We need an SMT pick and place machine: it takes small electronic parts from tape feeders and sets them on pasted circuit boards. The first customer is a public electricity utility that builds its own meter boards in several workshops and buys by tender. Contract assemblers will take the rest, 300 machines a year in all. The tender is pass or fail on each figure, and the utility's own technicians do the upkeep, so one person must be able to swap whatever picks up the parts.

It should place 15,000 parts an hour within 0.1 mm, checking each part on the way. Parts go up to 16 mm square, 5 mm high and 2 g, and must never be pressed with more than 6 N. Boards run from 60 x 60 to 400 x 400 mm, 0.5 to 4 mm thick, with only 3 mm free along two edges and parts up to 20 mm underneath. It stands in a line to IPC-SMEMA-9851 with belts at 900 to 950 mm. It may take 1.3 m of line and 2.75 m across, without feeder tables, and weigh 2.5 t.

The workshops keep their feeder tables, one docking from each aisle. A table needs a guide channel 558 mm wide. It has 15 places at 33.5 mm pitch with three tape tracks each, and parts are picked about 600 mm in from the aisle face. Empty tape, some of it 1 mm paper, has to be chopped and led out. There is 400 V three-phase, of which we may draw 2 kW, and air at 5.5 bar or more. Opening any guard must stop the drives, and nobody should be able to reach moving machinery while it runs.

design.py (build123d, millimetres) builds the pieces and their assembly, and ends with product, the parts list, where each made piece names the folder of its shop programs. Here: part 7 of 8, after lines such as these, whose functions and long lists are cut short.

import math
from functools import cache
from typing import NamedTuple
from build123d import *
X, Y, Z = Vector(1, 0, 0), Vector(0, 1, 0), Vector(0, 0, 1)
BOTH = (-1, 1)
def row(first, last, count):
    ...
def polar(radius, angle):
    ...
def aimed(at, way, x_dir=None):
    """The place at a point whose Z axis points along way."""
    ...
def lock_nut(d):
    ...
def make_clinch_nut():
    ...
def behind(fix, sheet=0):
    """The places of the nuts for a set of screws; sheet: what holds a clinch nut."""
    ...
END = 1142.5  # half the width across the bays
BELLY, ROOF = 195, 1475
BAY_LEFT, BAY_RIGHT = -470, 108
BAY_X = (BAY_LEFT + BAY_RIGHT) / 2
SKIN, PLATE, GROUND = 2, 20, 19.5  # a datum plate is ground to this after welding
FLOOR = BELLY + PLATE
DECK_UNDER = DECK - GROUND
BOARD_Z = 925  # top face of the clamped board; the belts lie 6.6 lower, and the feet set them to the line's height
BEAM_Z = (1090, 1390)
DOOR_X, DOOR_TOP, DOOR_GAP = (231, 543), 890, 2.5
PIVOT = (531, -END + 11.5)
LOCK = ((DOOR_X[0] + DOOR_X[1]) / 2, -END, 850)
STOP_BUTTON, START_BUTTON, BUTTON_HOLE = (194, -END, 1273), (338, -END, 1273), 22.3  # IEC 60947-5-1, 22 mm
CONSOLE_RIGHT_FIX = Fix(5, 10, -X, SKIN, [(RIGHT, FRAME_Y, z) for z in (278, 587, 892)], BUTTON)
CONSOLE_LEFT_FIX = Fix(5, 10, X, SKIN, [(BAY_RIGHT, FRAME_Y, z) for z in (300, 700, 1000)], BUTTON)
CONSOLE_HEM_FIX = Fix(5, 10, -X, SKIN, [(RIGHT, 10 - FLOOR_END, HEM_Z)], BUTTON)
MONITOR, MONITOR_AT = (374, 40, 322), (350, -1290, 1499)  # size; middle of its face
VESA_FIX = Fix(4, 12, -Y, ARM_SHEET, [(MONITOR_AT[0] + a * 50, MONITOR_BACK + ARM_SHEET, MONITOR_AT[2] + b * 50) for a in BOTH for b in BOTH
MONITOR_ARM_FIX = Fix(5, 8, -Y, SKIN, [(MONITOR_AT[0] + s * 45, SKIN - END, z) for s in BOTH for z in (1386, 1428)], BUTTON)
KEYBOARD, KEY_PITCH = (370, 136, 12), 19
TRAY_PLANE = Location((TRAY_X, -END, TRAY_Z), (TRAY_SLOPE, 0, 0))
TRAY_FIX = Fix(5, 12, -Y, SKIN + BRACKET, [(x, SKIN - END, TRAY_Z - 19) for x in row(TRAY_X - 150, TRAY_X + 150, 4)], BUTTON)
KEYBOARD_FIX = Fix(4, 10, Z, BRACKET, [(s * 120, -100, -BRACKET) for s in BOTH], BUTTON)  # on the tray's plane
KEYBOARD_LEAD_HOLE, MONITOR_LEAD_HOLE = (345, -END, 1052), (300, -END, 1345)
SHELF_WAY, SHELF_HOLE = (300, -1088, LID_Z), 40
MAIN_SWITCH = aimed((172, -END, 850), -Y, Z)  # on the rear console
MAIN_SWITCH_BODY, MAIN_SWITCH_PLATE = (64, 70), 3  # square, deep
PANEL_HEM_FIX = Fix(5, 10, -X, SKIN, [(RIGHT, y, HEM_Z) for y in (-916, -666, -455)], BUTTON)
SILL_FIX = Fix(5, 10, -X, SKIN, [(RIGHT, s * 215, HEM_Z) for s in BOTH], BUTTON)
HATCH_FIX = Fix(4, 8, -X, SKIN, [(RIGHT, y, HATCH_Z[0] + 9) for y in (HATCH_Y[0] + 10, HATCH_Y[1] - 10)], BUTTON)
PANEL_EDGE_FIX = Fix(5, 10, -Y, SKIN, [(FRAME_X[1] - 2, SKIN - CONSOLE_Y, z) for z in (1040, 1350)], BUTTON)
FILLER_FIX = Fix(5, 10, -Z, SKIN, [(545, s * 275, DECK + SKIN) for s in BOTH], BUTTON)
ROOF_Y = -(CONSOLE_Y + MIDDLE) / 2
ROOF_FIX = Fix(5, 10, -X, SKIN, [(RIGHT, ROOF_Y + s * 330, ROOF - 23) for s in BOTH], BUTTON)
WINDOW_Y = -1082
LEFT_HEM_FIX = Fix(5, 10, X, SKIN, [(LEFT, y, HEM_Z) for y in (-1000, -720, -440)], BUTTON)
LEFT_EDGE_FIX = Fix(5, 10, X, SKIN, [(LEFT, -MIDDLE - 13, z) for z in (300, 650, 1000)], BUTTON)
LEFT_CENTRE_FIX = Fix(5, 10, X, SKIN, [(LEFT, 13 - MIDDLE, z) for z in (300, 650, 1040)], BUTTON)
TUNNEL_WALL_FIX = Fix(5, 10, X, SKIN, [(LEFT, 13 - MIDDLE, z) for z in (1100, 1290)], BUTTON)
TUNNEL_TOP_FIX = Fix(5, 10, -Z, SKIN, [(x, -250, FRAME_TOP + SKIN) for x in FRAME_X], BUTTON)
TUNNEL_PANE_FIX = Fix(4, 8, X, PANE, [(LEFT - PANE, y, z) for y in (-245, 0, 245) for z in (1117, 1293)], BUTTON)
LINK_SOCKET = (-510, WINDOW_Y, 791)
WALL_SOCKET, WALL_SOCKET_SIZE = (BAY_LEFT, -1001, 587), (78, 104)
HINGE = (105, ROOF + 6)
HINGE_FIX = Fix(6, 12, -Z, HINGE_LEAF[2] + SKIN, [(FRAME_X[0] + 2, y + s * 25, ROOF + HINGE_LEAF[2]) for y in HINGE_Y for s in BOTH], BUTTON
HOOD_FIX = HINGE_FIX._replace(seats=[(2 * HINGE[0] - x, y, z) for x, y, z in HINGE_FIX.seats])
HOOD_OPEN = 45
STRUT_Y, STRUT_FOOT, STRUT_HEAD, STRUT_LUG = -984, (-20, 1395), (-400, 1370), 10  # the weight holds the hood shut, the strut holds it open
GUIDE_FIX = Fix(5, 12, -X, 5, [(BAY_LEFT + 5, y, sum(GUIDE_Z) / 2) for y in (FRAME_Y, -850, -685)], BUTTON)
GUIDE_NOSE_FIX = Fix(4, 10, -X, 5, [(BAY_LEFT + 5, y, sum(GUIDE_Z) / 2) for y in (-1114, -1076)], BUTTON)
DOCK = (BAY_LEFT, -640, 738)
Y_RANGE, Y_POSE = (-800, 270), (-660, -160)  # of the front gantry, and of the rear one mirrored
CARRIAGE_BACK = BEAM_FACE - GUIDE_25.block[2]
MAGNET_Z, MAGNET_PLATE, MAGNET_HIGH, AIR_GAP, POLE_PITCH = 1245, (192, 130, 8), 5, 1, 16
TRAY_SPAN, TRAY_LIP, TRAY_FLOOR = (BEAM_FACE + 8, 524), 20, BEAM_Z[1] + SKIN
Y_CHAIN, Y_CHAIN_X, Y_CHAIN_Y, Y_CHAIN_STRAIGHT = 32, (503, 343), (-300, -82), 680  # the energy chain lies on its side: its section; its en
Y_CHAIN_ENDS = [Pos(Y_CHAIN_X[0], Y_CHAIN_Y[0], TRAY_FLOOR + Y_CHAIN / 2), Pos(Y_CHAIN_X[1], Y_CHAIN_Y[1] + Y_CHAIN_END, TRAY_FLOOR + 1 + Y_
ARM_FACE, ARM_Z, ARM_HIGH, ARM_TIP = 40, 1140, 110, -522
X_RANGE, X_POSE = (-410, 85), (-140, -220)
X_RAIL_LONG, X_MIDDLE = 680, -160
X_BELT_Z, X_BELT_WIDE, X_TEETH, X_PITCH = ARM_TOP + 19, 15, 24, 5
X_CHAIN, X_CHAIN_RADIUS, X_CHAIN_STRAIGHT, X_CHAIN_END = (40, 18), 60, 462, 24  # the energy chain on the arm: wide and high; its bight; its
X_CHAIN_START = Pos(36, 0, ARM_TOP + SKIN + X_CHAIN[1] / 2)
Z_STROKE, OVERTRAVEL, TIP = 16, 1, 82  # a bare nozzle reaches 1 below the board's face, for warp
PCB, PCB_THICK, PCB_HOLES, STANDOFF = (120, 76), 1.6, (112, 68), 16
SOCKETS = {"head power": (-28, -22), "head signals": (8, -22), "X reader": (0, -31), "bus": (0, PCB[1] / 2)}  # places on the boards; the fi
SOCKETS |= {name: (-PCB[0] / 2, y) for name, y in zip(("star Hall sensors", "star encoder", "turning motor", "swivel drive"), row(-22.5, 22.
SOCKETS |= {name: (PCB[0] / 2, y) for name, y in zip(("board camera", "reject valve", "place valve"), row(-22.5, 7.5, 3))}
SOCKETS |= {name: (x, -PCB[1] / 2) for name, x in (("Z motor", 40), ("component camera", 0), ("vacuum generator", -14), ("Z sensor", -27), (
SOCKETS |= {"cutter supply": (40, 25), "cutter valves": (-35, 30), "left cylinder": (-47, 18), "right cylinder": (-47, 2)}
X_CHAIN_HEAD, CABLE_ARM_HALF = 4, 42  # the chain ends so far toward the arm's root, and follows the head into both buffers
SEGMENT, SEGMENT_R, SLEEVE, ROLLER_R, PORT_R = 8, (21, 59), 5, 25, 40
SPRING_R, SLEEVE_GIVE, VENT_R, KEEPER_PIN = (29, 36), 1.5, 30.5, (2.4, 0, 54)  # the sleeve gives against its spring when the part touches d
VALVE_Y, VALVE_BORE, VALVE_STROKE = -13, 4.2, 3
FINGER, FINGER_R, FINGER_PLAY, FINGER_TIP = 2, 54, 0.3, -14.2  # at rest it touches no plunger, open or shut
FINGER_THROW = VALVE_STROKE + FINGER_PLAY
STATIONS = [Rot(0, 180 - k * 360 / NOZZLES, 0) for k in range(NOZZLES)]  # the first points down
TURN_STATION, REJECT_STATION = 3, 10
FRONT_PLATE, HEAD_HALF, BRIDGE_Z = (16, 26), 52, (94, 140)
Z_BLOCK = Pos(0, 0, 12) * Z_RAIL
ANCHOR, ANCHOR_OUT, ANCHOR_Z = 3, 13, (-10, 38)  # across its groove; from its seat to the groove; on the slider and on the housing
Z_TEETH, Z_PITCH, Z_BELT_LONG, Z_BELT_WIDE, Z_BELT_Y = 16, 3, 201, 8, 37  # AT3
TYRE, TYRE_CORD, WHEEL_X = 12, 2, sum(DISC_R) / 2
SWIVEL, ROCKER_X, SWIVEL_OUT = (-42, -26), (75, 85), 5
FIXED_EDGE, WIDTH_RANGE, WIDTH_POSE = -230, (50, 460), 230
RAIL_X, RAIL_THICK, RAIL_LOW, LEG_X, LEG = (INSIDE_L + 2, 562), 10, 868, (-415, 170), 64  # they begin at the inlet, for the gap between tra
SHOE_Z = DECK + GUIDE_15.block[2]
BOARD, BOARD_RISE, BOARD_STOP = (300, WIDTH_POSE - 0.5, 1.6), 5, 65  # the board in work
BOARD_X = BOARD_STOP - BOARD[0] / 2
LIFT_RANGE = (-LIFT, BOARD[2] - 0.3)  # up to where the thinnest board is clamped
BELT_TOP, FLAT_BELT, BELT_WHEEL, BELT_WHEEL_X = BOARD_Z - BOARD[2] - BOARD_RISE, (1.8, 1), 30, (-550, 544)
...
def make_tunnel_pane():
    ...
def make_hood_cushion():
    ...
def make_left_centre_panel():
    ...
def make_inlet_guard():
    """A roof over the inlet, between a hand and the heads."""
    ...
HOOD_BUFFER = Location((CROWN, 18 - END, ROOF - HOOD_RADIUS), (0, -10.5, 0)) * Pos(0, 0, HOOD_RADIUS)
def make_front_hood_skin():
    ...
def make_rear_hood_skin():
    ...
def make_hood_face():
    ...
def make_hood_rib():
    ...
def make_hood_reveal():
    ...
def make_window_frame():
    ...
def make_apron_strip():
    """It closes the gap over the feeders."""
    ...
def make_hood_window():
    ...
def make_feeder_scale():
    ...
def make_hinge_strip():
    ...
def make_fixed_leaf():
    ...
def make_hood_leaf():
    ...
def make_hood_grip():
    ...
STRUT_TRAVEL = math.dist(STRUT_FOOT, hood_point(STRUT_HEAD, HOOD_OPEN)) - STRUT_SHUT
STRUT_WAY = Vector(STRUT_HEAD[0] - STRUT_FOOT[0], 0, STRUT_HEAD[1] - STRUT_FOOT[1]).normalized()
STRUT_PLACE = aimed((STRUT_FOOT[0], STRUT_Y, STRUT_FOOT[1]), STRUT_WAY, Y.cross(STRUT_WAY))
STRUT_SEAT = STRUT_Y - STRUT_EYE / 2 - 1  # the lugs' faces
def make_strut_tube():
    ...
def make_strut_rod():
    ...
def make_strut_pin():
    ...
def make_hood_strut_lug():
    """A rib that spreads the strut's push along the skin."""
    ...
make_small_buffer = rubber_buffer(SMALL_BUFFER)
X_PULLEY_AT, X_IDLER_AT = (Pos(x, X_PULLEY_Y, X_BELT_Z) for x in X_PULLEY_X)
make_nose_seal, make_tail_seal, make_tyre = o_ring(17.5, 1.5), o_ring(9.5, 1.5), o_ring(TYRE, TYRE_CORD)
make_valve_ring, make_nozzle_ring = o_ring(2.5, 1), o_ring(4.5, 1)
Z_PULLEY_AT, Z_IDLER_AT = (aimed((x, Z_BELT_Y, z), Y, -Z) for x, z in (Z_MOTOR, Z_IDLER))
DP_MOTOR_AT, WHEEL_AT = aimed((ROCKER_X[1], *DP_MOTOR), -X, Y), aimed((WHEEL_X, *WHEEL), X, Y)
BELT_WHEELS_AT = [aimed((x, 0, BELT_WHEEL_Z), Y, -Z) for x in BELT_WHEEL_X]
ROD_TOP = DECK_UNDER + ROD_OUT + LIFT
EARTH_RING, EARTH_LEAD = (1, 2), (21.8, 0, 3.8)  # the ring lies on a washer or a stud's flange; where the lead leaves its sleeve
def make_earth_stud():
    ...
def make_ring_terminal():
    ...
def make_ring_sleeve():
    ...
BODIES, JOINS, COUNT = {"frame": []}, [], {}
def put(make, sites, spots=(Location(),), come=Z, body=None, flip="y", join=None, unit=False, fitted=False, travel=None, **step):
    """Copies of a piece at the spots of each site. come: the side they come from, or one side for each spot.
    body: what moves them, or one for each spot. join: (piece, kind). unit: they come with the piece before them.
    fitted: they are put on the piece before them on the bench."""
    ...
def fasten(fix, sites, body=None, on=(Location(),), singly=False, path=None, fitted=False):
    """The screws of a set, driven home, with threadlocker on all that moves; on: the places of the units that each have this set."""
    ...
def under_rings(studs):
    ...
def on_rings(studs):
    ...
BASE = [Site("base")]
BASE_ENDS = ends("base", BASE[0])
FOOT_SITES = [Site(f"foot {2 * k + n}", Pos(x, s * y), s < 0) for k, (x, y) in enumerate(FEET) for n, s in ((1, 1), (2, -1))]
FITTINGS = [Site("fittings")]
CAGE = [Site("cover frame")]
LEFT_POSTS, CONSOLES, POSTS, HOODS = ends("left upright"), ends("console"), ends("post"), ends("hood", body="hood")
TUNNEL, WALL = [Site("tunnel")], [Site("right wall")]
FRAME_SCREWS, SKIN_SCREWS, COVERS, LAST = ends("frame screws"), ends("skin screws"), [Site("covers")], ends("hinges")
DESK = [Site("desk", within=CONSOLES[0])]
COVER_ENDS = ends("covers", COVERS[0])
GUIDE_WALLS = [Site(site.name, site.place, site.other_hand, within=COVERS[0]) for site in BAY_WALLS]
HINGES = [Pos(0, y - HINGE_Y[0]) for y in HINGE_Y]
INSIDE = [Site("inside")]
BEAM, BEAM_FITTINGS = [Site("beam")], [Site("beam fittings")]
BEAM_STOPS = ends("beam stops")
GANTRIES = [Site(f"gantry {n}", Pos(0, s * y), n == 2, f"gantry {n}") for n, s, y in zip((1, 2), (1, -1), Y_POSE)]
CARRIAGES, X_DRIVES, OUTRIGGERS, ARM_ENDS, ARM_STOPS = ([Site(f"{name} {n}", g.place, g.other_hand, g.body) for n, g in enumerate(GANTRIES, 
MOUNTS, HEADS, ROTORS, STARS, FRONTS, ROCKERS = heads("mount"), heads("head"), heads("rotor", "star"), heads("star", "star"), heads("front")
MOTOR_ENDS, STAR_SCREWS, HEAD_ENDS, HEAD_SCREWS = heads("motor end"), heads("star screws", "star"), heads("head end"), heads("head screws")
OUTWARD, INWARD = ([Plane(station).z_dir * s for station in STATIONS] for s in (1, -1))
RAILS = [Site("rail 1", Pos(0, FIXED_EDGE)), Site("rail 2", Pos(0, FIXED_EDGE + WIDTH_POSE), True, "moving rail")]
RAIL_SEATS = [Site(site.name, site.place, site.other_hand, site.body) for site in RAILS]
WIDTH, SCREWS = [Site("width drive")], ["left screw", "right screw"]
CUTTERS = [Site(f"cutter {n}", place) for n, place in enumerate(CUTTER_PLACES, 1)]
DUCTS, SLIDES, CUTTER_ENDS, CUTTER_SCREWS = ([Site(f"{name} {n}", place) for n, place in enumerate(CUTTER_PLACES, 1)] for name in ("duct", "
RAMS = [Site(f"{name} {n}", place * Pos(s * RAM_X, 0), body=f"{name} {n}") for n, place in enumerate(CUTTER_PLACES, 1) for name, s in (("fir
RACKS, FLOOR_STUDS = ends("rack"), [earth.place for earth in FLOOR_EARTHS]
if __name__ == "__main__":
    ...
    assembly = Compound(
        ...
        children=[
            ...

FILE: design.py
            *put(make_grommet, DESK, [aimed(p, -Y) for p in (KEYBOARD_LEAD_HOLE, MONITOR_LEAD_HOLE)], -Y),  # Grommet
            *put(make_keyboard_tray, DESK, come=-Y),  # Keyboard tray
            *fasten(TRAY_FIX, DESK),  # Button screw M5x12
            *put(lock_nut(5), DESK, behind(TRAY_FIX), -Y, travel=10),  # Lock nut M5
            *put(make_keyboard, DESK, [TRAY_PLANE], -Y + Z),  # Keyboard
            *put(make_trackball, DESK, [TRAY_PLANE], unit=True),  # Trackball
            *fasten(KEYBOARD_FIX, DESK, on=[TRAY_PLANE]),  # Button screw M4x10
            *put(make_monitor_arm, DESK, come=-Y),  # Monitor arm
            *fasten(MONITOR_ARM_FIX, DESK),  # Button screw M5x8
            *put(make_monitor, DESK, come=-Y),  # Monitor
            *put(make_monitor_screen, DESK, unit=True),  # Monitor screen
            *put(make_screen_gasket, DESK, unit=True),  # Screen gasket
            *fasten(VESA_FIX, DESK),  # Cap screw M4x12
            # Panels and roofs
            *fasten(PANEL_HEM_FIX, SKIN_SCREWS),  # Button screw M5x10
            *fasten(PANEL_EDGE_FIX, SKIN_SCREWS, singly=True, path=(Y * 30, -X * 22, Z * 550)),  # Button screw M5x10
            *fasten(CONSOLE_RIGHT_FIX, SKIN_SCREWS),  # Button screw M5x10
            *fasten(CONSOLE_HEM_FIX, SKIN_SCREWS),  # Button screw M5x10
            *fasten(CONSOLE_LEFT_FIX, SKIN_SCREWS),  # Button screw M5x10
            *fasten(LEFT_HEM_FIX, SKIN_SCREWS),  # Button screw M5x10
            *fasten(LEFT_EDGE_FIX, SKIN_SCREWS),  # Button screw M5x10
            *put(make_trolley_guide, GUIDE_WALLS, come=X, flip="z"),  # Trolley guide
            *fasten(GUIDE_FIX, GUIDE_WALLS),  # Button screw M5x12
            *fasten(GUIDE_NOSE_FIX, GUIDE_WALLS),  # Button screw M4x10
            *put(make_hatch, COVER_ENDS, come=X),  # Hatch
            *fasten(HATCH_FIX, COVER_ENDS),  # Button screw M4x8
            *put(make_sill, COVERS, come=-Z),  # Sill
            *fasten(SILL_FIX, COVERS),  # Button screw M5x10
            *put(make_filler_panel, COVERS, come=X),  # Filler panel
            *fasten(FILLER_FIX, COVERS),  # Button screw M5x10
            *put(make_left_centre_panel, COVERS, come=-X),  # Left centre panel
            *put(make_inlet_guard, COVERS, come=X, join=("Left centre panel", "weld"), fitted=True, travel=140),  # Inlet guard
            *fasten(LEFT_CENTRE_FIX, COVER_ENDS),  # Button screw M5x10
            *put(make_tunnel_cover, TUNNEL),  # Tunnel cover
            *put(make_clinch_nut, TUNNEL, behind(TUNNEL_PANE_FIX, SKIN), X, join=("Tunnel cover", "press")),  # Clinch nut
            *put(make_tunnel_pane, TUNNEL, come=-X),  # Tunnel pane
            *fasten(TUNNEL_PANE_FIX, TUNNEL),  # Button screw M4x8
            *fasten(TUNNEL_WALL_FIX, COVER_ENDS),  # Button screw M5x10
            *fasten(TUNNEL_TOP_FIX, COVER_ENDS),  # Button screw M5x10
            *put(make_roof, COVER_ENDS),  # Roof
            *fasten(ROOF_FIX, COVER_ENDS),  # Button screw M5x10
            *put(make_hood_cushion, COVER_ENDS[:1], join=("Front post panel-1", "glue")),  # Hood cushion
            *put(make_hood_cushion, COVER_ENDS[1:], join=("Rear post panel-1", "glue")),  # Hood cushion
            # Hoods
            *put(make_hood_face, HOODS),  # Hood face
            *put(make_hood_reveal, HOODS, come=Y, join=("Hood face", "weld")),  # Hood reveal
            *put(make_window_frame, HOODS, come=Y, join=("Hood reveal", "weld")),  # Window frame
            *put(make_front_hood_skin, HOODS[:1], come=Y, join=("Hood face", "weld")),  # Front hood skin
            *put(make_rear_hood_skin, HOODS[1:], come=Y, flip=None, join=("Hood face", "weld")),  # Rear hood skin
            *put(make_hood_rib, HOODS[:1], come=Y, join=("Front hood skin", "weld")),  # Hood rib
            *put(make_hood_rib, HOODS[1:], come=Y, join=("Rear hood skin", "weld")),  # Hood rib
            *put(make_hinge_strip, HOODS[:1], come=-Z, join=("Front hood skin", "weld")),  # Hinge strip
            *put(make_hinge_strip, HOODS[1:], come=-Z, join=("Rear hood skin", "weld")),  # Hinge strip
            *put(make_hood_strut_lug, HOODS[:1], come=-Z, join=("Front hood skin", "weld")),  # Hood strut lug
            *put(make_hood_strut_lug, HOODS[1:], come=-Z, join=("Rear hood skin", "weld")),  # Hood strut lug
            *put(make_small_buffer, HOODS, [HOOD_BUFFER], Plane(HOOD_BUFFER).z_dir),  # Buffer 15
            *put(lock_nut(4), HOODS, [HOOD_BUFFER * aimed((0, 0, -SKIN - 0.01), -Z)], -Plane(HOOD_BUFFER).z_dir, travel=10),  # Lock nut M4
            *put(make_earth_stud, HOODS, [HOOD_EARTH.place], -Y, join=("Hood strut lug", "weld")),  # Earth stud
            *put(make_ring_terminal, HOODS, under_rings([HOOD_EARTH.place]), -Y, travel=14),  # Earth terminal
            *put(make_ring_sleeve, HOODS, under_rings([HOOD_EARTH.place]), unit=True),  # Earth sleeve
            *put(lock_nut(5), HOODS, on_rings([HOOD_EARTH.place]), -Y, travel=12),  # Lock nut M5
            *put(make_hood_window, HOODS, come=-Z, join=("Window frame", "glue")),  # Hood window
            *put(make_apron_strip, HOODS, come=-Z, join=("Window frame", "glue")),  # Apron strip
            *put(make_feeder_scale, HOODS, come=-Y, flip="x", join=("Window frame", "glue")),  # Feeder scale
            *put(make_hood_grip, HOODS[:1], come=-X, join=("Front hood skin", "snap")),  # Hood grip
            *put(make_hood_grip, HOODS[1:], come=-X, join=("Rear hood skin", "snap")),  # Hood grip
            *put(make_fixed_leaf, LAST, HINGES),  # Fixed leaf
            *put(make_hood_leaf, LAST, HINGES, body="hood", unit=True),  # Hood leaf
            *fasten(HINGE_FIX, LAST),  # Button screw M6x12
            *fasten(HOOD_FIX, LAST, "hood"),  # Button screw M6x12
            *put(make_strut_tube, LAST, [STRUT_PLACE], -Z, "strut", travel=1450),  # Strut tube
            *put(make_strut_rod, LAST, [STRUT_PLACE], body="strut rod", unit=True),  # Strut rod
            *put(make_strut_pin, LAST, [aimed((STRUT_FOOT[0], STRUT_SEAT, STRUT_FOOT[1]), Y)], (Y * 30, -Z * 1450)),  # Strut pin
            *put(make_strut_pin, LAST, [aimed((STRUT_HEAD[0], STRUT_SEAT, STRUT_HEAD[1]), Y)], (Y * 30, -Z * 1450), "hood"),  # Strut pin
        ]
    )

    def steps(*sites):
        return [step for site in sites for step in site.steps]

    def aside(sites, come, travel=1500):
        return [step for site in sites for step in site.aside(come, travel)]

    for n in range(2):
        head = HEADS[n]
        CUTTERS[n].steps += [*aside(RAMS[2 * n : 2 * n + 2], Z, 80), *CUTTER_ENDS[n].steps]
        head.steps += [*ROTORS[n].aside(-Y, 120), *MOTOR_ENDS[n].steps, *STARS[n].aside(Y, 60), *STAR_SCREWS[n].steps, *FRONTS[n].aside(Y, 90), *HEAD_ENDS[n].steps, *ROCKERS[n].aside(X, 60), HEAD_SCREWS[n].steps.pop(0)]
        JOINS += [[MOTOR_ENDS[n]["Star disc"], ROTORS[n]["Star shaft"], "glue"], [head["Bearing 6804 inner"], ROTORS[n]["Star shaft"], "press"]]
        JOINS += [[pin, head["Head back plate"], "press"] for pin in STAR_SCREWS[n].copies["Dowel 4x16"]]
        JOINS += [[ring, ROCKERS[n]["Turning wheel"], "glue"] for ring in ROCKERS[n].copies["Bearing 683 inner"]]
        JOINS += [[RAILS[0].copies["Bearing 608 inner"][n + 1], f"Width screw-{n + 1}", "press"]]
        for k, name in enumerate(("IC nozzle", "Nozzle", "Chip nozzle")):
            JOINS += [[copy, ring, "press"] for copy, ring in zip(STARS[n].copies[name], STARS[n].copies[make_nozzle_ring.name][k::3])]
    bay_steps = [[*slide.aside(-Y, 800), screws.steps[0], *cutter.aside(Z, 500), screws.steps[1], *duct.aside(Z, 400), screws.steps[2]] for slide, cutter, duct, screws in zip(SLIDES, CUTTERS, DUCTS, CUTTER_SCREWS)]
    order = [
        *steps(*BASE),
        *aside(FOOT_SITES, -Z),
        *steps(*INSIDE),
        *aside(RAILS, Z),
        *steps(*RAIL_SEATS, *WIDTH),
        *bay_steps[0],
        *bay_steps[1],
        *steps(*FITTINGS),
        *aside(BEAM, Z),
        *steps(*BEAM_FITTINGS, *RACKS),
        *aside(CARRIAGES, -Y),
        *steps(*GANTRIES),
        *aside(X_DRIVES + OUTRIGGERS, Z),
        *steps(*ARM_ENDS, *MOUNTS, *ARM_STOPS, *BEAM_STOPS),
        *aside(HEADS, Y, 130),
        *steps(*HEAD_SCREWS),
        *aside(CAGE, Z),
        *aside(LEFT_POSTS, -X),
        *steps(*FRAME_SCREWS),
        *aside(WALL, X),
        *aside(POSTS, -X),
        *aside(CONSOLES, -Y),
        *steps(*SKIN_SCREWS),
        *aside(TUNNEL, Z),
        *steps(*COVERS),
        *aside(HOODS, Z),
        *steps(*LAST),
    ]

    joints, couples, drives, stops, loops, followers, springs, tools = [], [], [], [], [], [], [], []

    def joint(site, name, kind, on, moves, at, axis, span=None, **more):
        joints.append({"name": name, "type": kind, "on": on, "moves": moves, "at": site.at(*at), "axis": site.way(axis), **({"range": list(span)} if span else {}), **more})

    def drive(name, by, rated, peak, speed):
        drives.append({"joint": name, "by": by, "rated": rated, "peak": peak, "speed": speed})

    for n, gantry, head, y, x in zip((1, 2), GANTRIES, HEADS, Y_POSE, X_POSE):
        joint(gantry, f"Y {n}", "slide", "frame", f"gantry {n}", (CARRIAGE_BACK, 0, MAGNET_Z), Y, [end - y for end in Y_RANGE], after={f"Y {3 - n}": Y_RANGE[0] - Y_POSE[2 - n]})  # they share the rails
        drive(f"Y {n}", [f"Magnet plate-{2 if n == 1 else 6}", f"Y coil-{n}"], 400, 1000, 2500)

        joint(gantry, f"X {n}", "slide", f"gantry {n}", f"head {n}", (x, ARM_FACE, ARM_Z), X, [end - x for end in X_RANGE])
        joint(gantry, f"X rotor {n}", "hinge", f"gantry {n}", f"X rotor {n}", X_PULLEY_AT.position, Z)
        joint(gantry, f"X idler {n}", "hinge", f"gantry {n}", f"X idler {n}", X_IDLER_AT.position, Z)
        couples.append({"follows": f"X rotor {n}", "drive": f"X {n}", "between": [f"X pulley-{n}", f"Belt clamp-{n}"], "belt": f"X belt-{n}", "ratio": -360 / (X_TEETH * X_PITCH) * (1 if n == 1 else -1)})
        couples.append({"follows": f"X idler {n}", "drive": f"X rotor {n}", "between": [f"X idler wheel-{n}", f"X pulley-{n}"], "belt": f"X belt-{n}"})
        drive(f"X {n}", [f"X motor-{n}", f"X motor shaft-{n}"], 99, 298, 2500)  # 1.9 and 5.7 N m on a pitch radius of 19.1

        joint(head, f"star {n}", "hinge", f"head {n}", f"star {n}", (0, 0, 0), -Y, after={f"swivel {n}": SWIVEL_OUT})
        drive(f"star {n}", [f"Star stator-{n}", f"Star rotor-{n}"], 1.25, 3.5, 1400)

        joint(head, f"Z {n}", "slide", f"head {n}", f"jaw {n}", Z_BLOCK.position, -Z, (0, Z_STROKE))
        joint(head, f"segment {n}", "slide", f"star {n}", f"segment {n}", (0, 0, -PORT_R), -Z, (0, Z_STROKE))
        joint(head, f"nozzle {n}", "turn-slide", f"segment {n}", f"nozzle {n}", (0, 0, -PORT_R), Z, range={"slide": [0, SLEEVE_GIVE], "turn": [-180, 180]})
        springs.append({"copy": STARS[n - 1]["Sleeve spring"], "from": [f"segment {n}", head.at(0, 0, -SPRING_R[0])], "to": [f"nozzle {n}", head.at(0, 0, -SPRING_R[1])]})
        hooks = [head.at(6 + ANCHOR_OUT, FRONT_PLATE[1] + ANCHOR_OUT, z - s * ANCHOR / 2) for z, s in zip(ANCHOR_Z, BOTH)]
        springs.append({"copy": f"Z spring-{n}", "from": [f"jaw {n}", hooks[0]], "to": [f"head {n}", hooks[1]]})
        stops.append({"joint": f"Z {n}", "at": 0, "between": [f"Z slider-{n}", f"Dowel 4x24-{n}"]})
        followers.append({"joint": f"segment {n}", "between": [STARS[n - 1]["Bearing 683"], f"Lower jaw-{n}", f"Guide ring-{n}"], "toward": 1})
        joint(head, f"Z rotor {n}", "hinge", f"head {n}", f"Z rotor {n}", Z_PULLEY_AT.position, Y)
        joint(head, f"Z idler {n}", "hinge", f"head {n}", f"Z idler {n}", Z_IDLER_AT.position, Y)
        couples.append({"follows": f"Z rotor {n}", "drive": f"Z {n}", "between": [f"Z pulley-{n}", f"Z belt clamp-{n}"], "belt": f"Z belt-{n}", "ratio": 360 / (Z_TEETH * Z_PITCH)})
        couples.append({"follows": f"Z idler {n}", "drive": f"Z rotor {n}", "between": [f"Z idler wheel-{n}", f"Z pulley-{n}"], "belt": f"Z belt-{n}"})
        drive(f"Z {n}", [f"Z motor-{n}", f"Z motor shaft-{n}"], 5.2, 19.6, 1300)  # 0.04 and 0.15 N m on a pitch radius of 7.64

        joint(head, f"swivel {n}", "hinge", f"head {n}", f"rocker {n}", (ROCKER_X[0], *SWIVEL), X, (0, SWIVEL_OUT))
        drive(f"swivel {n}", [f"Swivel drive-{n}", f"Swivel shaft-{n}"], 0.1, 0.1, 500)
        joint(head, f"turn {n}", "hinge", f"star {n}", f"sleeve {n}", (WHEEL_X, 0, 0), X)
        joint(head, f"wheel {n}", "hinge", f"rocker {n}", f"wheel {n}", WHEEL_AT.position, X)
        joint(head, f"turning rotor {n}", "hinge", f"rocker {n}", f"turning rotor {n}", DP_MOTOR_AT.position, X)
        couples.append({"follows": f"wheel {n}", "drive": f"turn {n}", "between": [ROCKERS[n - 1][make_tyre.name], STARS[n - 1].copies["Sleeve"][TURN_STATION]], "friction": True})
        couples.append({"follows": f"turning rotor {n}", "drive": f"wheel {n}", "between": ROCKERS[n - 1].copies["Turning pulley"], "belt": f"Turning belt-{n}"})
        drive(f"turn {n}", [f"Turning motor-{n}", f"Turning motor shaft-{n}"], 0.016, 0.06, 5400)  # through 1 : 1 and 16 : 24
        for name, k, unit in (("place", 0, 2 * n - 1), ("reject", REJECT_STATION, 2 * n)):
            spot, star = (STATIONS[k] * Pos(0, VALVE_Y, FINGER_R)).position, STARS[n - 1]
            joint(head, f"{name} finger {n}", "slide", f"head {n}", f"{name} finger {n}", spot, -OUTWARD[k], (-FINGER_THROW, FINGER_THROW))
            drive(f"{name} finger {n}", [f"Valve drive-{unit}", f"Valve finger-{unit}"], 6, 8, 160)
            joint(head, f"{name} valve {n}", "slide", f"star {n}", f"{name} valve {n}", spot, -OUTWARD[k], (-0.5, VALVE_STROKE + 0.5), holds_by=[star.copies[make_valve_ring.name][k], star["Star"]])
            followers.append({"joint": f"{name} valve {n}", "between": [star.copies["Valve plunger"][k], f"Valve finger-{unit}"], "pushed": True})
        tools.append({"on": STARS[n - 1]["IC nozzle"], "at": head.at(0, 0, -TIP), "payload_kg": 0.002})

    base = BASE[0]
    joint(base, "width", "slide", "frame", "moving rail", (X_MIDDLE, 0, SHOE_Z), Y, [end - WIDTH_POSE for end in WIDTH_RANGE])
    for side, x in zip(("left", "right"), LEG_X):
        joint(base, f"{side} screw", "hinge", "frame", f"{side} screw", (x, 0, SCREW_Z), Y)
    couples.append({"follows": "right screw", "drive": "width", "ratio": -360 / SCREW_LEAD, "between": ["Width screw-2", "Width nut-2"], "unit": True})
    couples.append({"follows": "left screw", "drive": "right screw", "between": ["Link pulley-1", "Link pulley-2"], "belt": "Link belt-1"})
    drive("width", ["Width motor-1", "Width motor shaft-1"], 400, 750, 30)
    joint(base, "lift", "slide", "frame", "table", (X_MIDDLE, 0, ROD_TOP), Z, LIFT_RANGE)
    drive("lift", ["Lift cylinder-1", "Lift rod-1"], 650, 650, 100)  # bore 40 at 5.2 bar

    for n, rail, cutter, end in zip((1, 2), RAILS, CUTTERS, LAST):
        joint(rail, f"belt {n}", "hinge", rail.body, f"belt wheel {n}", BELT_WHEELS_AT[0].position, Y if n == 1 else -Y)
        joint(rail, f"belt idler {n}", "hinge", rail.body, f"belt idler {n}", BELT_WHEELS_AT[1].position, Y)
        couples.append({"follows": f"belt idler {n}", "drive": f"belt {n}", "between": [f"Idler wheel-{n}", f"Belt wheel-{n}"], "belt": f"Edge belt-{n}"})
        drive(f"belt {n}", [f"Belt motor-{n}", f"Belt motor shaft-{n}"], 0.6, 1.2, 1800)
        joint(rail, f"clamp {n}", "slide", rail.body, f"clamp {n}", CLAMP_FIX.seats[0], Z, (-CLAMP_DROP, LIFT_RANGE[1]))
        followers.append({"joint": f"clamp {n}", "between": [f"Clamp strip-{n}", "Lift table-1", rail["Clamp screw"]], "toward": -1})

        for ram in RAMS[2 * n - 2 : 2 * n]:
            joint(ram, ram.name, "slide", "frame", ram.body, ROD_FIX.seats[0], Y, (0, CUT_STROKE))
            drive(ram.name, [ram["Cutter cylinder"], ram["Cutter rod"]], 650, 650, 200)  # bore 40 at 5.2 bar
        joint(cutter, f"blade {n}", "hinge", f"first ram {n}", f"blade {n}", BLADE_PINS[0], Z, (-SKEW, SKEW))
        loops.append({"between": [f"blade {n}", f"second ram {n}"], "at": cutter.at(*BLADE_PINS[1]), "axis": Z, "type": "slot", "along": X})

        hand = -1 if end.other_hand else 1  # a mirrored hinge turns the other way about its mirrored axis
        joint(end, f"hood {n}", "hinge", "frame", f"hood {n}", (HINGE[0], ROOF_Y, HINGE[1]), Y * hand, (0, HOOD_OPEN), holds_by=[f"Strut tube-{n}", f"Strut rod-{n}"])
        joint(end, f"strut {n}", "hinge", "frame", f"strut {n}", STRUT_PLACE.position, Y * hand, (-5, 60))
        joint(end, f"strut rod {n}", "slide", f"strut {n}", f"strut rod {n}", STRUT_PLACE.position, STRUT_WAY, (0, STRUT_TRAVEL))
        loops.append({"between": [f"strut rod {n}", f"hood {n}"], "at": end.at(STRUT_HEAD[0], STRUT_Y, STRUT_HEAD[1]), "axis": Y})
        skin = "Front hood skin-1" if n == 1 else "Rear hood skin-1"
        stops += [{"joint": f"hood {n}", "at": 0, "between": [skin, f"Hood cushion-{n}"]}, {"joint": f"hood {n}", "at": HOOD_OPEN, "between": [f"Strut rod-{n}", f"Strut tube-{n}"]}]
        joint(end, f"door {n}", "hinge", "frame", f"door {n}", (*PIVOT, DOOR_TOP), Z * hand, (0, 92), after={f"lock {n}": 90})
        joint(end, f"lock {n}", "hinge", f"door {n}", f"lock {n}", LOCK, Y * hand, holds_by="hand")
    joint(base, "board", "slide", "clamp 1", "board", (BOARD_X, FIXED_EDGE, BOARD_Z), X, (0, RAIL_X[1] - BOARD_STOP + BOARD[0]), loose=True)  # lowered by 5 it lies on the belts, which take it away

    # Supply rails and what hangs on them
    # 3 x 400 V, 16 A: gland, lockable main switch on the rear console, mains breaker, 3 kVA transformer (3 x 210 V), branch breakers.
    #   Their three poles feed the link rectifier and the star supply through two contactors in series; their two poles feed the logic supply.
    # 300 V, 12 A: link rectifier to the four gantry amplifiers (18 A peak each): Y coils (12.5 A peak) and X motors (11 A peak), 4 x 1 mm2.
    # 48 V, 20 A, 40 A peak: star supply to the two head amplifiers: star motors (14 A peak), 4 x 1 mm2, by the star plugs (20 A) and past the boards.
    # 24 V, 20 A: logic supply, by the channels of the fuse module, to computer, monitor, safety relay, contactor coils, fans, air unit, conveyor controller
    #   (board sensors, width switch), cutter boards (valves, cylinder switches), table sockets and head boards (cameras, vacuum generator).
    # 24 V for drives, 10 A: one channel, through the fourth poles of both contactors, to the conveyor controller's stages (belt motors 2 A, width motor 3 A),
    #   the head amplifiers' (Z motors 4.5 A, turning motors 2 A) and the head boards' stepper drivers (valve drives 0.35 A, swivel drive).
    # 5 V, 1 A: made on each head's boards for the Hall sensors, star and sleeve encoders, X reader, Z sensor and touch sensor;
    #   the Y readers and the X motors' encoders take theirs from their amplifiers.
    # Stop circuit: hood switches, door switches, stop buttons and table contacts in series, two channels, to the safety relay. At once it makes the amplifiers brake
    #   and drops the air unit's dump valve; 0.2 s later it opens the amplifiers' safe torque off and drops both contactors, whose mirror contacts it watches.
    #   The start buttons are inputs of the computer. No axis has a brake: the amplifiers short their windings, and a spring lifts each Z slider.
    # Limits: the X and Y readers give the reference pulse, and switch at the limit magnets before the buffers meet. The width homes on its switch.
    # Air, 5.2 bar: rear gland, air unit, then vacuum generators with their blast outlets, lift cylinder, cutter valves and dock clamps.
    cables, AIR, GREY_LEAD, MOTOR_LEAD = [], "#1f6fb5 plastic", "#d9d9d4 plastic", "orange rubber"

    def lead(site, d, *corners, finish="black rubber"):
        """A cable or tube along corners (x, y, z) that are rounded; a fourth number is that corner's radius.
        A name among them is the body that carries it from there on."""
        body, points = site.body, []
        for corner in corners:
            if isinstance(corner, str):
                body = corner
                continue
            point, radius = (corner, None) if isinstance(corner, Vector) else (site.at(*corner[:3]), corner[3] if len(corner) > 3 else None)
            if not points or (point - points[-1][1]).length > 0.01:
                points.append((body, point, radius or 3.1 * d))
        ways = [(b - a).normalized() for (_, a, _), (_, b, _) in zip(points, points[1:])]
        through = [[*points[0][:2], ways[0]]]
        for (body, point, radius), before, after in zip(points[1:], ways, ways[1:]):
            reach = radius * math.tan(math.radians(before.get_angle(after)) / 2)
            through += [[body, point - before * reach, before], [body, point + after * reach, after]] if reach > 0.01 else [[body, point, after]]
        cables.append({"d": d, "finish": finish, "through": through + [[*points[-1][:2], ways[-1]]]})

    def terminal(name, side, x=0, out=60, k=0):
        """A terminal on top (1) or underneath (-1) a rack unit, x from its middle and so far out from the rack."""
        u, z = (FRONT_UNITS | REAR_UNITS)[name][k]
        return u + x, (RACK_Y - out) * (1 if name in FRONT_UNITS else -1), z + side * UNIT_SIZE[name][2] / 2

    def socket(name, board, high=PCB_THICK + 4):
        return tuple((board * Pos(*SOCKETS[name], high)).position)

    def level(point, z):
        return *point[:2], z

    def link(d, start, end, z, **more):
        lead(base, d, start, level(start, z), level(end, z), end, **more)

    def cross(d, start, below, lane, end, **more):
        """From a front unit's underside through the cable way, at lane (x, z), to a terminal that looks down."""
        x, z = lane
        lead(base, d, start, level(start, below), (x, start[1], below), (x, start[1], z), (x, end[1], z), level(end, z), end, **more)

    # Mains
    base, CASE = BASE[0], (COMPUTER_AT[1] - COMPUTER[1] / 2, FLOOR + COMPUTER[2])  # the computer's inner end and top
    winding = [(TRANSFORMER_AT[0] + x, TRANSFORMER_AT[1], FLOOR + TRANSFORMER[2]) for x in (128, -110)]
    mains, air = (level(gland, BELLY - 8) for gland in FLOOR_GLANDS)
    line, load = ((MAIN_SWITCH.position.X + x, END - 37.5, MAIN_SWITCH.position.Z - MAIN_SWITCH_BODY[0] / 2) for x in (16, -16))
    inlet = terminal("Mains breaker", -1, out=67)
    lead(base, 14, mains, level(mains, 470), (mains[0], line[1], 470), level(line, 470), line, finish="grey rubber")
    lead(base, 12, load, level(load, 405), (215, 990, 405), (215, -785, 405), (440, -785, 750), level(inlet, 750), inlet, finish="grey rubber")
    link(10, terminal("Mains breaker", 1, -12), winding[0], 955)
    link(10, winding[1], terminal("Branch breakers", 1, out=50), 955)
    link(10, terminal("Branch breakers", -1, 20, 50), terminal("Drive contactor", -1, -10, 70), 765)
    link(10, terminal("Drive contactor", 1, -10), terminal("Drive contactor", 1, 10, k=1), 955)
    link(10, terminal("Drive contactor", -1, 12, 35, k=1), terminal("Link rectifier", 1, 35, 35), 750)
    link(6, terminal("Drive contactor", -1, -12, 35, k=1), terminal("Star supply", 1, 10, 35), 750)
    link(6, terminal("Branch breakers", -1, -30, 50), terminal("Logic supply", 1, 10, 95), 720)

    # 300 V and 48 V
    rectifier, feed = terminal("Link rectifier", -1, 20, 85), terminal("Gantry amplifier", -1, out=100, k=3)
    lead(base, 10, rectifier, level(rectifier, 460), (267.5, rectifier[1], 460), (267.5, rectifier[1], 395), (267.5, feed[1], 395), (267.5, feed[1], 722), level(feed, 722), feed, finish=MOTOR_LEAD)
    for k in range(3):
        link(10, terminal("Gantry amplifier", 1, -8, 100, k + 1), terminal("Gantry amplifier", 1, 8, 100, k), 993, finish=MOTOR_LEAD)
    cross(8, terminal("Star supply", -1, out=40), 485, (240, 395), terminal("Head amplifier", -1, 15, 80))
    link(8, terminal("Head amplifier", -1, out=140), terminal("Head amplifier", -1, out=140, k=1), 462)

    # 24 V
    link(8, terminal("Logic supply", 1, -20), terminal("Fuse module", 1), 700)
    link(5, terminal("Fuse module", 1, out=30), terminal("Safety relay", -1, -5, 30), 740)
    link(6, terminal("Fuse module", 1, out=95), terminal("Drive contactor", -1, 18, 85), 735)
    link(6, terminal("Drive contactor", 1, 18, 85), terminal("Drive contactor", 1, 18, 85, k=1), 935)
    cross(6, terminal("Drive contactor", -1, -26, 80, k=1), 385, (228, 385), terminal("Conveyor controller", -1, 20, 40))  # for the drives
    cross(8, terminal("Fuse module", -1, -12), 350, (210, 350), terminal("Conveyor controller", -1, -20, 22))
    link(8, terminal("Conveyor controller", 1, -15, 90), terminal("Head amplifier", 1, 0, 90, k=1), 715)  # both go on to the heads
    link(8, terminal("Head amplifier", 1, 0, 130, k=1), terminal("Head amplifier", 1, 0, 130), 715)
    channel, fan = terminal("Fuse module", -1, out=35), terminal("Fuse module", -1, 10, 95)
    lead(base, 8, channel, level(channel, 370), (225, channel[1], 370), (225, 650, 370), (262, 690, 370), (262, CASE[0], 370))
    lead(base, 3, fan, level(fan, FLOOR + FAN[1]))
    lead(base, 3, (250, CASE[0], 275), (250, 712, 275), (250, 712, FLOOR + FAN[1]))

    # Signals and air
    for k, name, z in ((0, "Gantry amplifier", 800), (1, "Head amplifier", 530)):  # set points and encoder signals, looped on from amplifier to amplifier
        x, y, _ = terminal(name, 0, out=UNIT_SIZE[name][1] + 8, k=1)
        lead(base, 6, (x, 825 - 20 * k, CASE[1]), (x, 825 - 20 * k, z), (x, y, z), finish=GREY_LEAD)
    x, y, _ = terminal("Conveyor controller", 0, out=UNIT_SIZE["Conveyor controller"][1] + 8)
    lead(base, 5, (x, 790, CASE[1]), (x, 790, 530), (x, y, 530), finish=GREY_LEAD)
    supply = terminal("Air unit", -1, out=air[1] + RACK_Y)
    lead(base, 12, air, level(air, 380), level(supply, 440), supply, finish=AIR)
    link(4, terminal("Conveyor controller", 1, 15, 60), terminal("Air unit", 1, -15, 60), 715)  # lift valve

    # The safety relay's outputs
    for k in range(2):
        link(4, terminal("Safety relay", 1, 10, 25 + 10 * k), terminal("Drive contactor", 1, -10, 25 + 10 * k, k), 935 + 10 * k)  # coil and mirror contact
        lead(base, 4, terminal("Gantry amplifier", -1, out=30, k=k), terminal("Head amplifier", 1, out=30, k=k))
    relay, amplifier = terminal("Safety relay", -1, -17.5, 85), terminal("Gantry amplifier", -1, -12)
    lead(base, 5, relay, level(relay, 408), (267.5, -560, 408), (267.5, amplifier[1], 408), (267.5, amplifier[1], 705), level(amplifier, 705), amplifier)  # brake and safe torque off
    for k in range(3):
        link(5, terminal("Gantry amplifier", -1, 12, k=k), terminal("Gantry amplifier", -1, -12, k=k + 1), 738)
    relay, valve = terminal("Safety relay", -1, -17, 108), terminal("Air unit", -1, 28, 62)
    lead(base, 4, relay, level(relay, 765), (254, -765, 765), (254, -765, 378), (254, valve[1], 378), level(valve, 378), valve)  # dump valve
    relay = terminal("Safety relay", -1, -17.5, 50)
    lead(base, 5, relay, level(relay, 360), (283, -560, 360), (283, CASE[0], 360))  # table contacts and reset, by way of the computer's terminals

    # Earth: the supply's core goes to the base; racks, consoles, doors, cover frame, side panels and hoods each have a lead of 4 mm2
    def earthed(site, one, other, *corners, body="frame"):
        def leaving(earth):
            return [tuple((earth.place * Pos(EARTH_LEAD) * Pos(out, 0)).position) for out in (0, 22)]

        lead(site, 4, *leaving(one), *corners, body, *leaving(other)[::-1], finish="#9db82e plastic")

    core = (MAIN_EARTH.place * Pos(EARTH_LEAD)).position
    lead(base, 4, core, core - Y * 22, (mains[0] + 9, mains[1] - 70, 300), (mains[0] + 9, mains[1], 340), finish="#9db82e plastic")
    for n, end in enumerate(BASE_ENDS, 1):
        earthed(end, FLOOR_EARTHS[0], RACK_EARTH, (520, -620, 300))
        earthed(end, FLOOR_EARTHS[1], CONSOLE_EARTH)
        earthed(end, FLOOR_EARTHS[2], DOOR_EARTH, (500, -1075, 250), (505, -1085, 300), body=f"door {n}")
        earthed(end, FLOOR_EARTHS[3], UPRIGHT_EARTH)
        earthed(end, FLOOR_EARTHS[4], PANEL_EARTH)
        earthed(end, FRAME_EARTH, HOOD_EARTH, (10, -1030, 1295), (-150, -1030, 1295), body=f"hood {n}")  # with a loop for the open hood

    # Consoles, guard switches and table sockets
    for n, end in enumerate(BASE_ENDS):
        (x, y, z), contacts, lane, relay = HOOD_SWITCH, 46 - END, 196 - 8 * n, terminal("Safety relay", -1, 4 + 8 * n, 70)
        inward = [end.at(*p) for p in ((x + 6, y - 5, z - 32), (x + 6, y - 5, 1000), (-532, y - 5, 700), (-532, y - 5, 330), (-532, -50, 330), (lane, -50, 330))]
        lead(base, 4, *inward, (lane, -765, 330), (lane, -765, 790 - 8 * n), level(relay, 790 - 8 * n), relay)
        switch, relay, lane = (DOOR_SWITCH, -1093, FLOOR + DOOR_SWITCH_FIX.grip), terminal("Safety relay", -1, 4 + 8 * n, 55), 184 - 6 * n
        inward = [end.at(*p) for p in (switch, level(switch, 300), (lane, switch[1], 300))]
        lead(base, 4, *inward, (lane, -765, 300), (lane, -765, 774 - 6 * n), level(relay, 774 - 6 * n), relay)
        stop, start = ([end.at(u, contacts, w - 14), end.at(u, -1072, w - 14), end.at(SHELF_WAY[0] + s * 8, SHELF_WAY[1], 1060)] for (u, _, w), s in zip((STOP_BUTTON, START_BUTTON), BOTH))
        relay = terminal("Safety relay", 1 - 2 * n, out=95)
        if n == 0:
            lead(base, 5, *stop, level(tuple(stop[-1]), 975), (relay[0], -1000, 975), level(relay, 975), relay)
            lead(base, 5, *start, level(tuple(start[-1]), 450), (188, -1040, 450), (188, -1040, 330), (188, 790, 330), (240, 790, 330))
        else:
            lead(base, 5, *stop, level(tuple(stop[-1]), 285), (170, stop[-1].Y, 285), (170, -740, 285), (170, -740, 785), level(relay, 785), relay)
            lead(base, 5, *start, level(tuple(start[-1]), 440), (START_BUTTON[0], 1030, 440), (START_BUTTON[0], 1030, CASE[1]))
        for (x, y, z), d, k in (((WALL_SOCKET[0] - 36, *WALL_SOCKET[1:]), 10, 0), ((LINK_SOCKET[0], WINDOW_Y + 18, LINK_SOCKET[2]), 7, 1)):
            lane = 283 - 13 * k - 26 * n
            leave = [(x, y, z), (-540, y, z), (-540, y, 450), (-522, y, 350), (-522, y, 275)] if k == 0 else [(x, y, z), (x, y + 30, z), (-505, y + 30, 700), (-505, y + 30, 295)]
            height, way = leave[-1][2], -(85 - 16 * k)
            inward = [end.at(*p) for p in [*leave, (leave[-1][0], way, height), (lane, way, height)]]
            lead(base, d, *inward, (lane, 250, 300 + 16 * k), (lane, CASE[0], 300 + 16 * k))
    plug, (x, y, z) = (MONITOR_AT[0] - 40, MONITOR_AT[1] + 26, MONITOR_AT[2] - MONITOR[2] / 2 - 26), MONITOR_LEAD_HOLE
    lead(base, 7, plug, level(plug, 1282), (x, -1215, 1282), (x, -1185, z), (x, -1095, z), (x, -1095, 470), (175, -1060, 470), (175, -1060, 370), (175, 820, 370), (240, 820, 370))
    x, y, z = KEYBOARD_LEAD_HOLE
    sling = [(TRAY_PLANE * Pos(KEYBOARD[0] / 2, -120, 6)).position, (545, -1258, 1082), (514, -1250, 1010), (511, -1240, 915), (465, -1205, 878), (406, -1178, 862), (358, -1175, 945), (x + 8, -1172, z), (x, -1155, z)]
    lead(base, 4, *sling, (x, -1110, z), (SHELF_WAY[0], -1080, z), (SHELF_WAY[0], -1080, 490), (165, -1080, 490), (165, -1080, 350), (165, 850, 350), (240, 850, 350), finish=GREY_LEAD)

    # Cutters: the tubes and leads hang under the bed
    for n, cutter in enumerate(CUTTERS):
        port = [(CUT_VALVE[0] + u, CUT_VALVE[1] - 5, BED_Z[0] - 42) for u in row(-30, 30, 5)]
        for k, (s, v) in zip((0, 1, 3, 4), ((-1, -1), (-1, 1), (1, 1), (1, -1))):
            way, fitting = (s * BED_WAYS[1][0], BED_WAYS[1][1] + 7 * v), (s * RAM_X, CUT_BAR_Y + CUTTER_CYLINDER / 2 + (CUTTER_CYLINDER / 2 - CYLINDER_PORT) * v, CUT_AXIS_Z + CYLINDER / 2 + 12)
            lead(cutter, 6, port[k], level(port[k], 622 - 4 * v), (*way, 622 - 4 * v), (*way, 805), level(fitting, 805), fitting, finish=AIR)
        for s in BOTH:
            x, valve = s * (BAY_X - BAY_LEFT - 22), (CUT_VALVE[0] + s * 45, CUT_VALVE[1] - 12, BED_Z[0] - 22)
            lead(cutter, 8, (x, DOCK[1], DOCK[2] - 48), (x, DOCK[1], 650), (0.62 * x, DOCK[1] + 10, 612), (valve[0] + s * 60, valve[1] - 15, 625), (valve[0] + s * 35, *valve[1:]), valve, finish=AIR)
            switch = (s * (RAM_X - CYLINDER / 2 + 2), BED_WAYS[1][1], CUT_AXIS_Z)
            plug = socket("left cylinder" if s < 0 else "right cylinder", CUTTER_PCB)
            lead(cutter, 3, switch, (s * 95, *switch[1:]), (s * 95, switch[1], 655), level(plug, 645), plug)
        plug = socket("cutter valves", CUTTER_PCB)
        lead(cutter, 4, plug, level(plug, 640), (60, -640, 640), (-4, -640, 682), (-4, CUT_VALVE[1] - 28, 682))
        way, y = BASE_ENDS[n].at(BAY_RIGHT, *CHEEK_WAY), 2 * n - 1
        board = cutter.at(*socket("cutter supply", CUTTER_PCB))
        lead(base, 7, board, level(tuple(board), way.Z - 10), (80, way.Y, way.Z - 10), (160, way.Y, way.Z - 10), (160, way.Y, 312 + 18 * n), (160, 880 + 20 * n, 312 + 18 * n), (240, 880 + 20 * n, 312 + 18 * n))
        feed, unit = cutter.at(*port[2]), terminal("Air unit", -1, -22 + 44 * n, 28)
        lead(base, 8, feed, level(tuple(feed), 585), (40, way.Y + 12 * y, 590), (85, way.Y + 12 * y, way.Z + 8), (188, way.Y + 12 * y, way.Z + 8), (188, way.Y + 12 * y, 402), (188, unit[1], 402), level(unit, 402 + 30 * n), unit, finish=AIR)

    # Conveyor: its leads come through the cable way and up through the deck or the left wall
    def to_conveyor(d, k, unit, y, *corners, **more):
        start, x = terminal(unit, -1, 12 * (k % 3 - 0.5), 50 + 12 * (k // 3)), 205 + 8 * k
        lead(base, d, start, level(start, 430 - 9 * k), (x, start[1], 430 - 9 * k), (x, start[1], 272), (x, y, 272), *corners, **more)

    for n, rail in enumerate(RAILS):
        motor = rail.at(BELT_WHEEL_X[0], -RAIL_THICK - BELT_GEARHEAD[1] / 2, BELT_WHEEL_Z - BELT_MOTOR_DROP)
        y = 30 * (2 * n - 1)
        to_conveyor(5, n, "Conveyor controller", y, (-510 - 15 * n, y, 272), (-510 - 15 * n, y, 500), (motor.X, motor.Y, 640), rail.body, (motor.X, motor.Y, 800), motor)
    ((x, front, _), (_, rear, _)), (eye, inlet, outlet), under, edge = DECK_WAYS, [place.position.X for place in BOARD_SENSORS], BOARD_SENSOR_Z[0], FIXED_EDGE + 9
    eye += 8  # beside the lift table
    to_conveyor(4, 2, "Conveyor controller", front, (x, front, 600), (x, front, 818), (x, -200, 818), (eye, -200, 818), (eye, edge, 850), (eye, edge, under))
    to_conveyor(4, 3, "Conveyor controller", rear - 10, (x + 4, rear - 10, 600), (x + 4, rear - 10, 785), (x + 4, 315, 785), (eye, 315, 785), (eye, 60, 785), "moving rail", (eye, -110, 785), (eye, -110, 850), (eye, -9, 850), (eye, -9, under))
    to_conveyor(5, 4, "Conveyor controller", rear + 8, (x + 8, rear + 8, 600), (x + 8, rear + 8, SCREW_Z), (x + 8, 372, SCREW_Z), (LEG_X[1] + 28.2, 372, SCREW_Z))
    for k, y, z in ((5, -77, LIFT_BASE + CYLINDER_PORT), (6, -89, DECK_UNDER - CYLINDER_PORT)):
        to_conveyor(6, k, "Air unit", y, (205 + 8 * k, y, 360), (X_MIDDLE, y, 360), (X_MIDDLE, y, z), (X_MIDDLE, -CYLINDER / 2 - 12, z), finish=AIR)
    to_conveyor(4, 7, "Conveyor controller", -60, (-500, -60, 272), (-500, -60, 500), (-500, edge, 640), (-500, edge, 800), (inlet - 6, edge, 840), (inlet - 6, edge, under))
    to_conveyor(4, 8, "Conveyor controller", front, (x + 8, front, 600), (x + 8, front, 790), (outlet, front, 790), (outlet, edge, 830), (outlet, edge, under))
    to_conveyor(4, 9, "Conveyor controller", rear - 12, (x - 5, rear - 12, 600), (x - 5, rear - 12, 783), (WIDTH_SWITCH[0] + 16, WIDTH_SWITCH[1], 783))

    # Gantries: eight trailing leads each run in an energy chain on the beam's tray; four go on in a chain on the arm's tray to the head
    def half_turn(radius):
        """The corners (across, out, radius) of a bight."""
        return [(*polar(radius / math.cos(math.radians(15)), angle), 0.97 * radius) for angle in row(15, 165, 6)]

    def y_bight(y_pose, u, z):
        """In the Y chain, u outward from its middle."""
        middle = (sum(Y_CHAIN_Y) - y_pose - Y_CHAIN_STRAIGHT) / 2
        return [(sum(Y_CHAIN_X) / 2 + a, middle - b, z, r) for a, b, r in half_turn((Y_CHAIN_X[0] - Y_CHAIN_X[1]) / 2 + u)]

    def x_bight(x_pose, y):
        middle = (X_CHAIN_START.position.X + x_pose + X_CHAIN_HEAD - X_CHAIN_STRAIGHT) / 2
        return [(middle - b, y, X_LOWER + X_CHAIN_RADIUS - a, r) for a, b, r in half_turn(X_CHAIN_RADIUS)]

    CHAIN_Z, OVER_LIP, X_LOWER = Y_CHAIN_ENDS[1].position.Z - 0.5, BEAM_Z[1] + TRAY_LIP + 9, X_CHAIN_START.position.Z
    X_UPPER, IN_CHAIN = X_LOWER + 2 * X_CHAIN_RADIUS, [(8.5 * u, 8.5 * w) for u, w in ((1, -1), (1, 0), (1, 1), (0, 1), (0, -1), (-1, 1), (-1, 0), (-1, -1))]
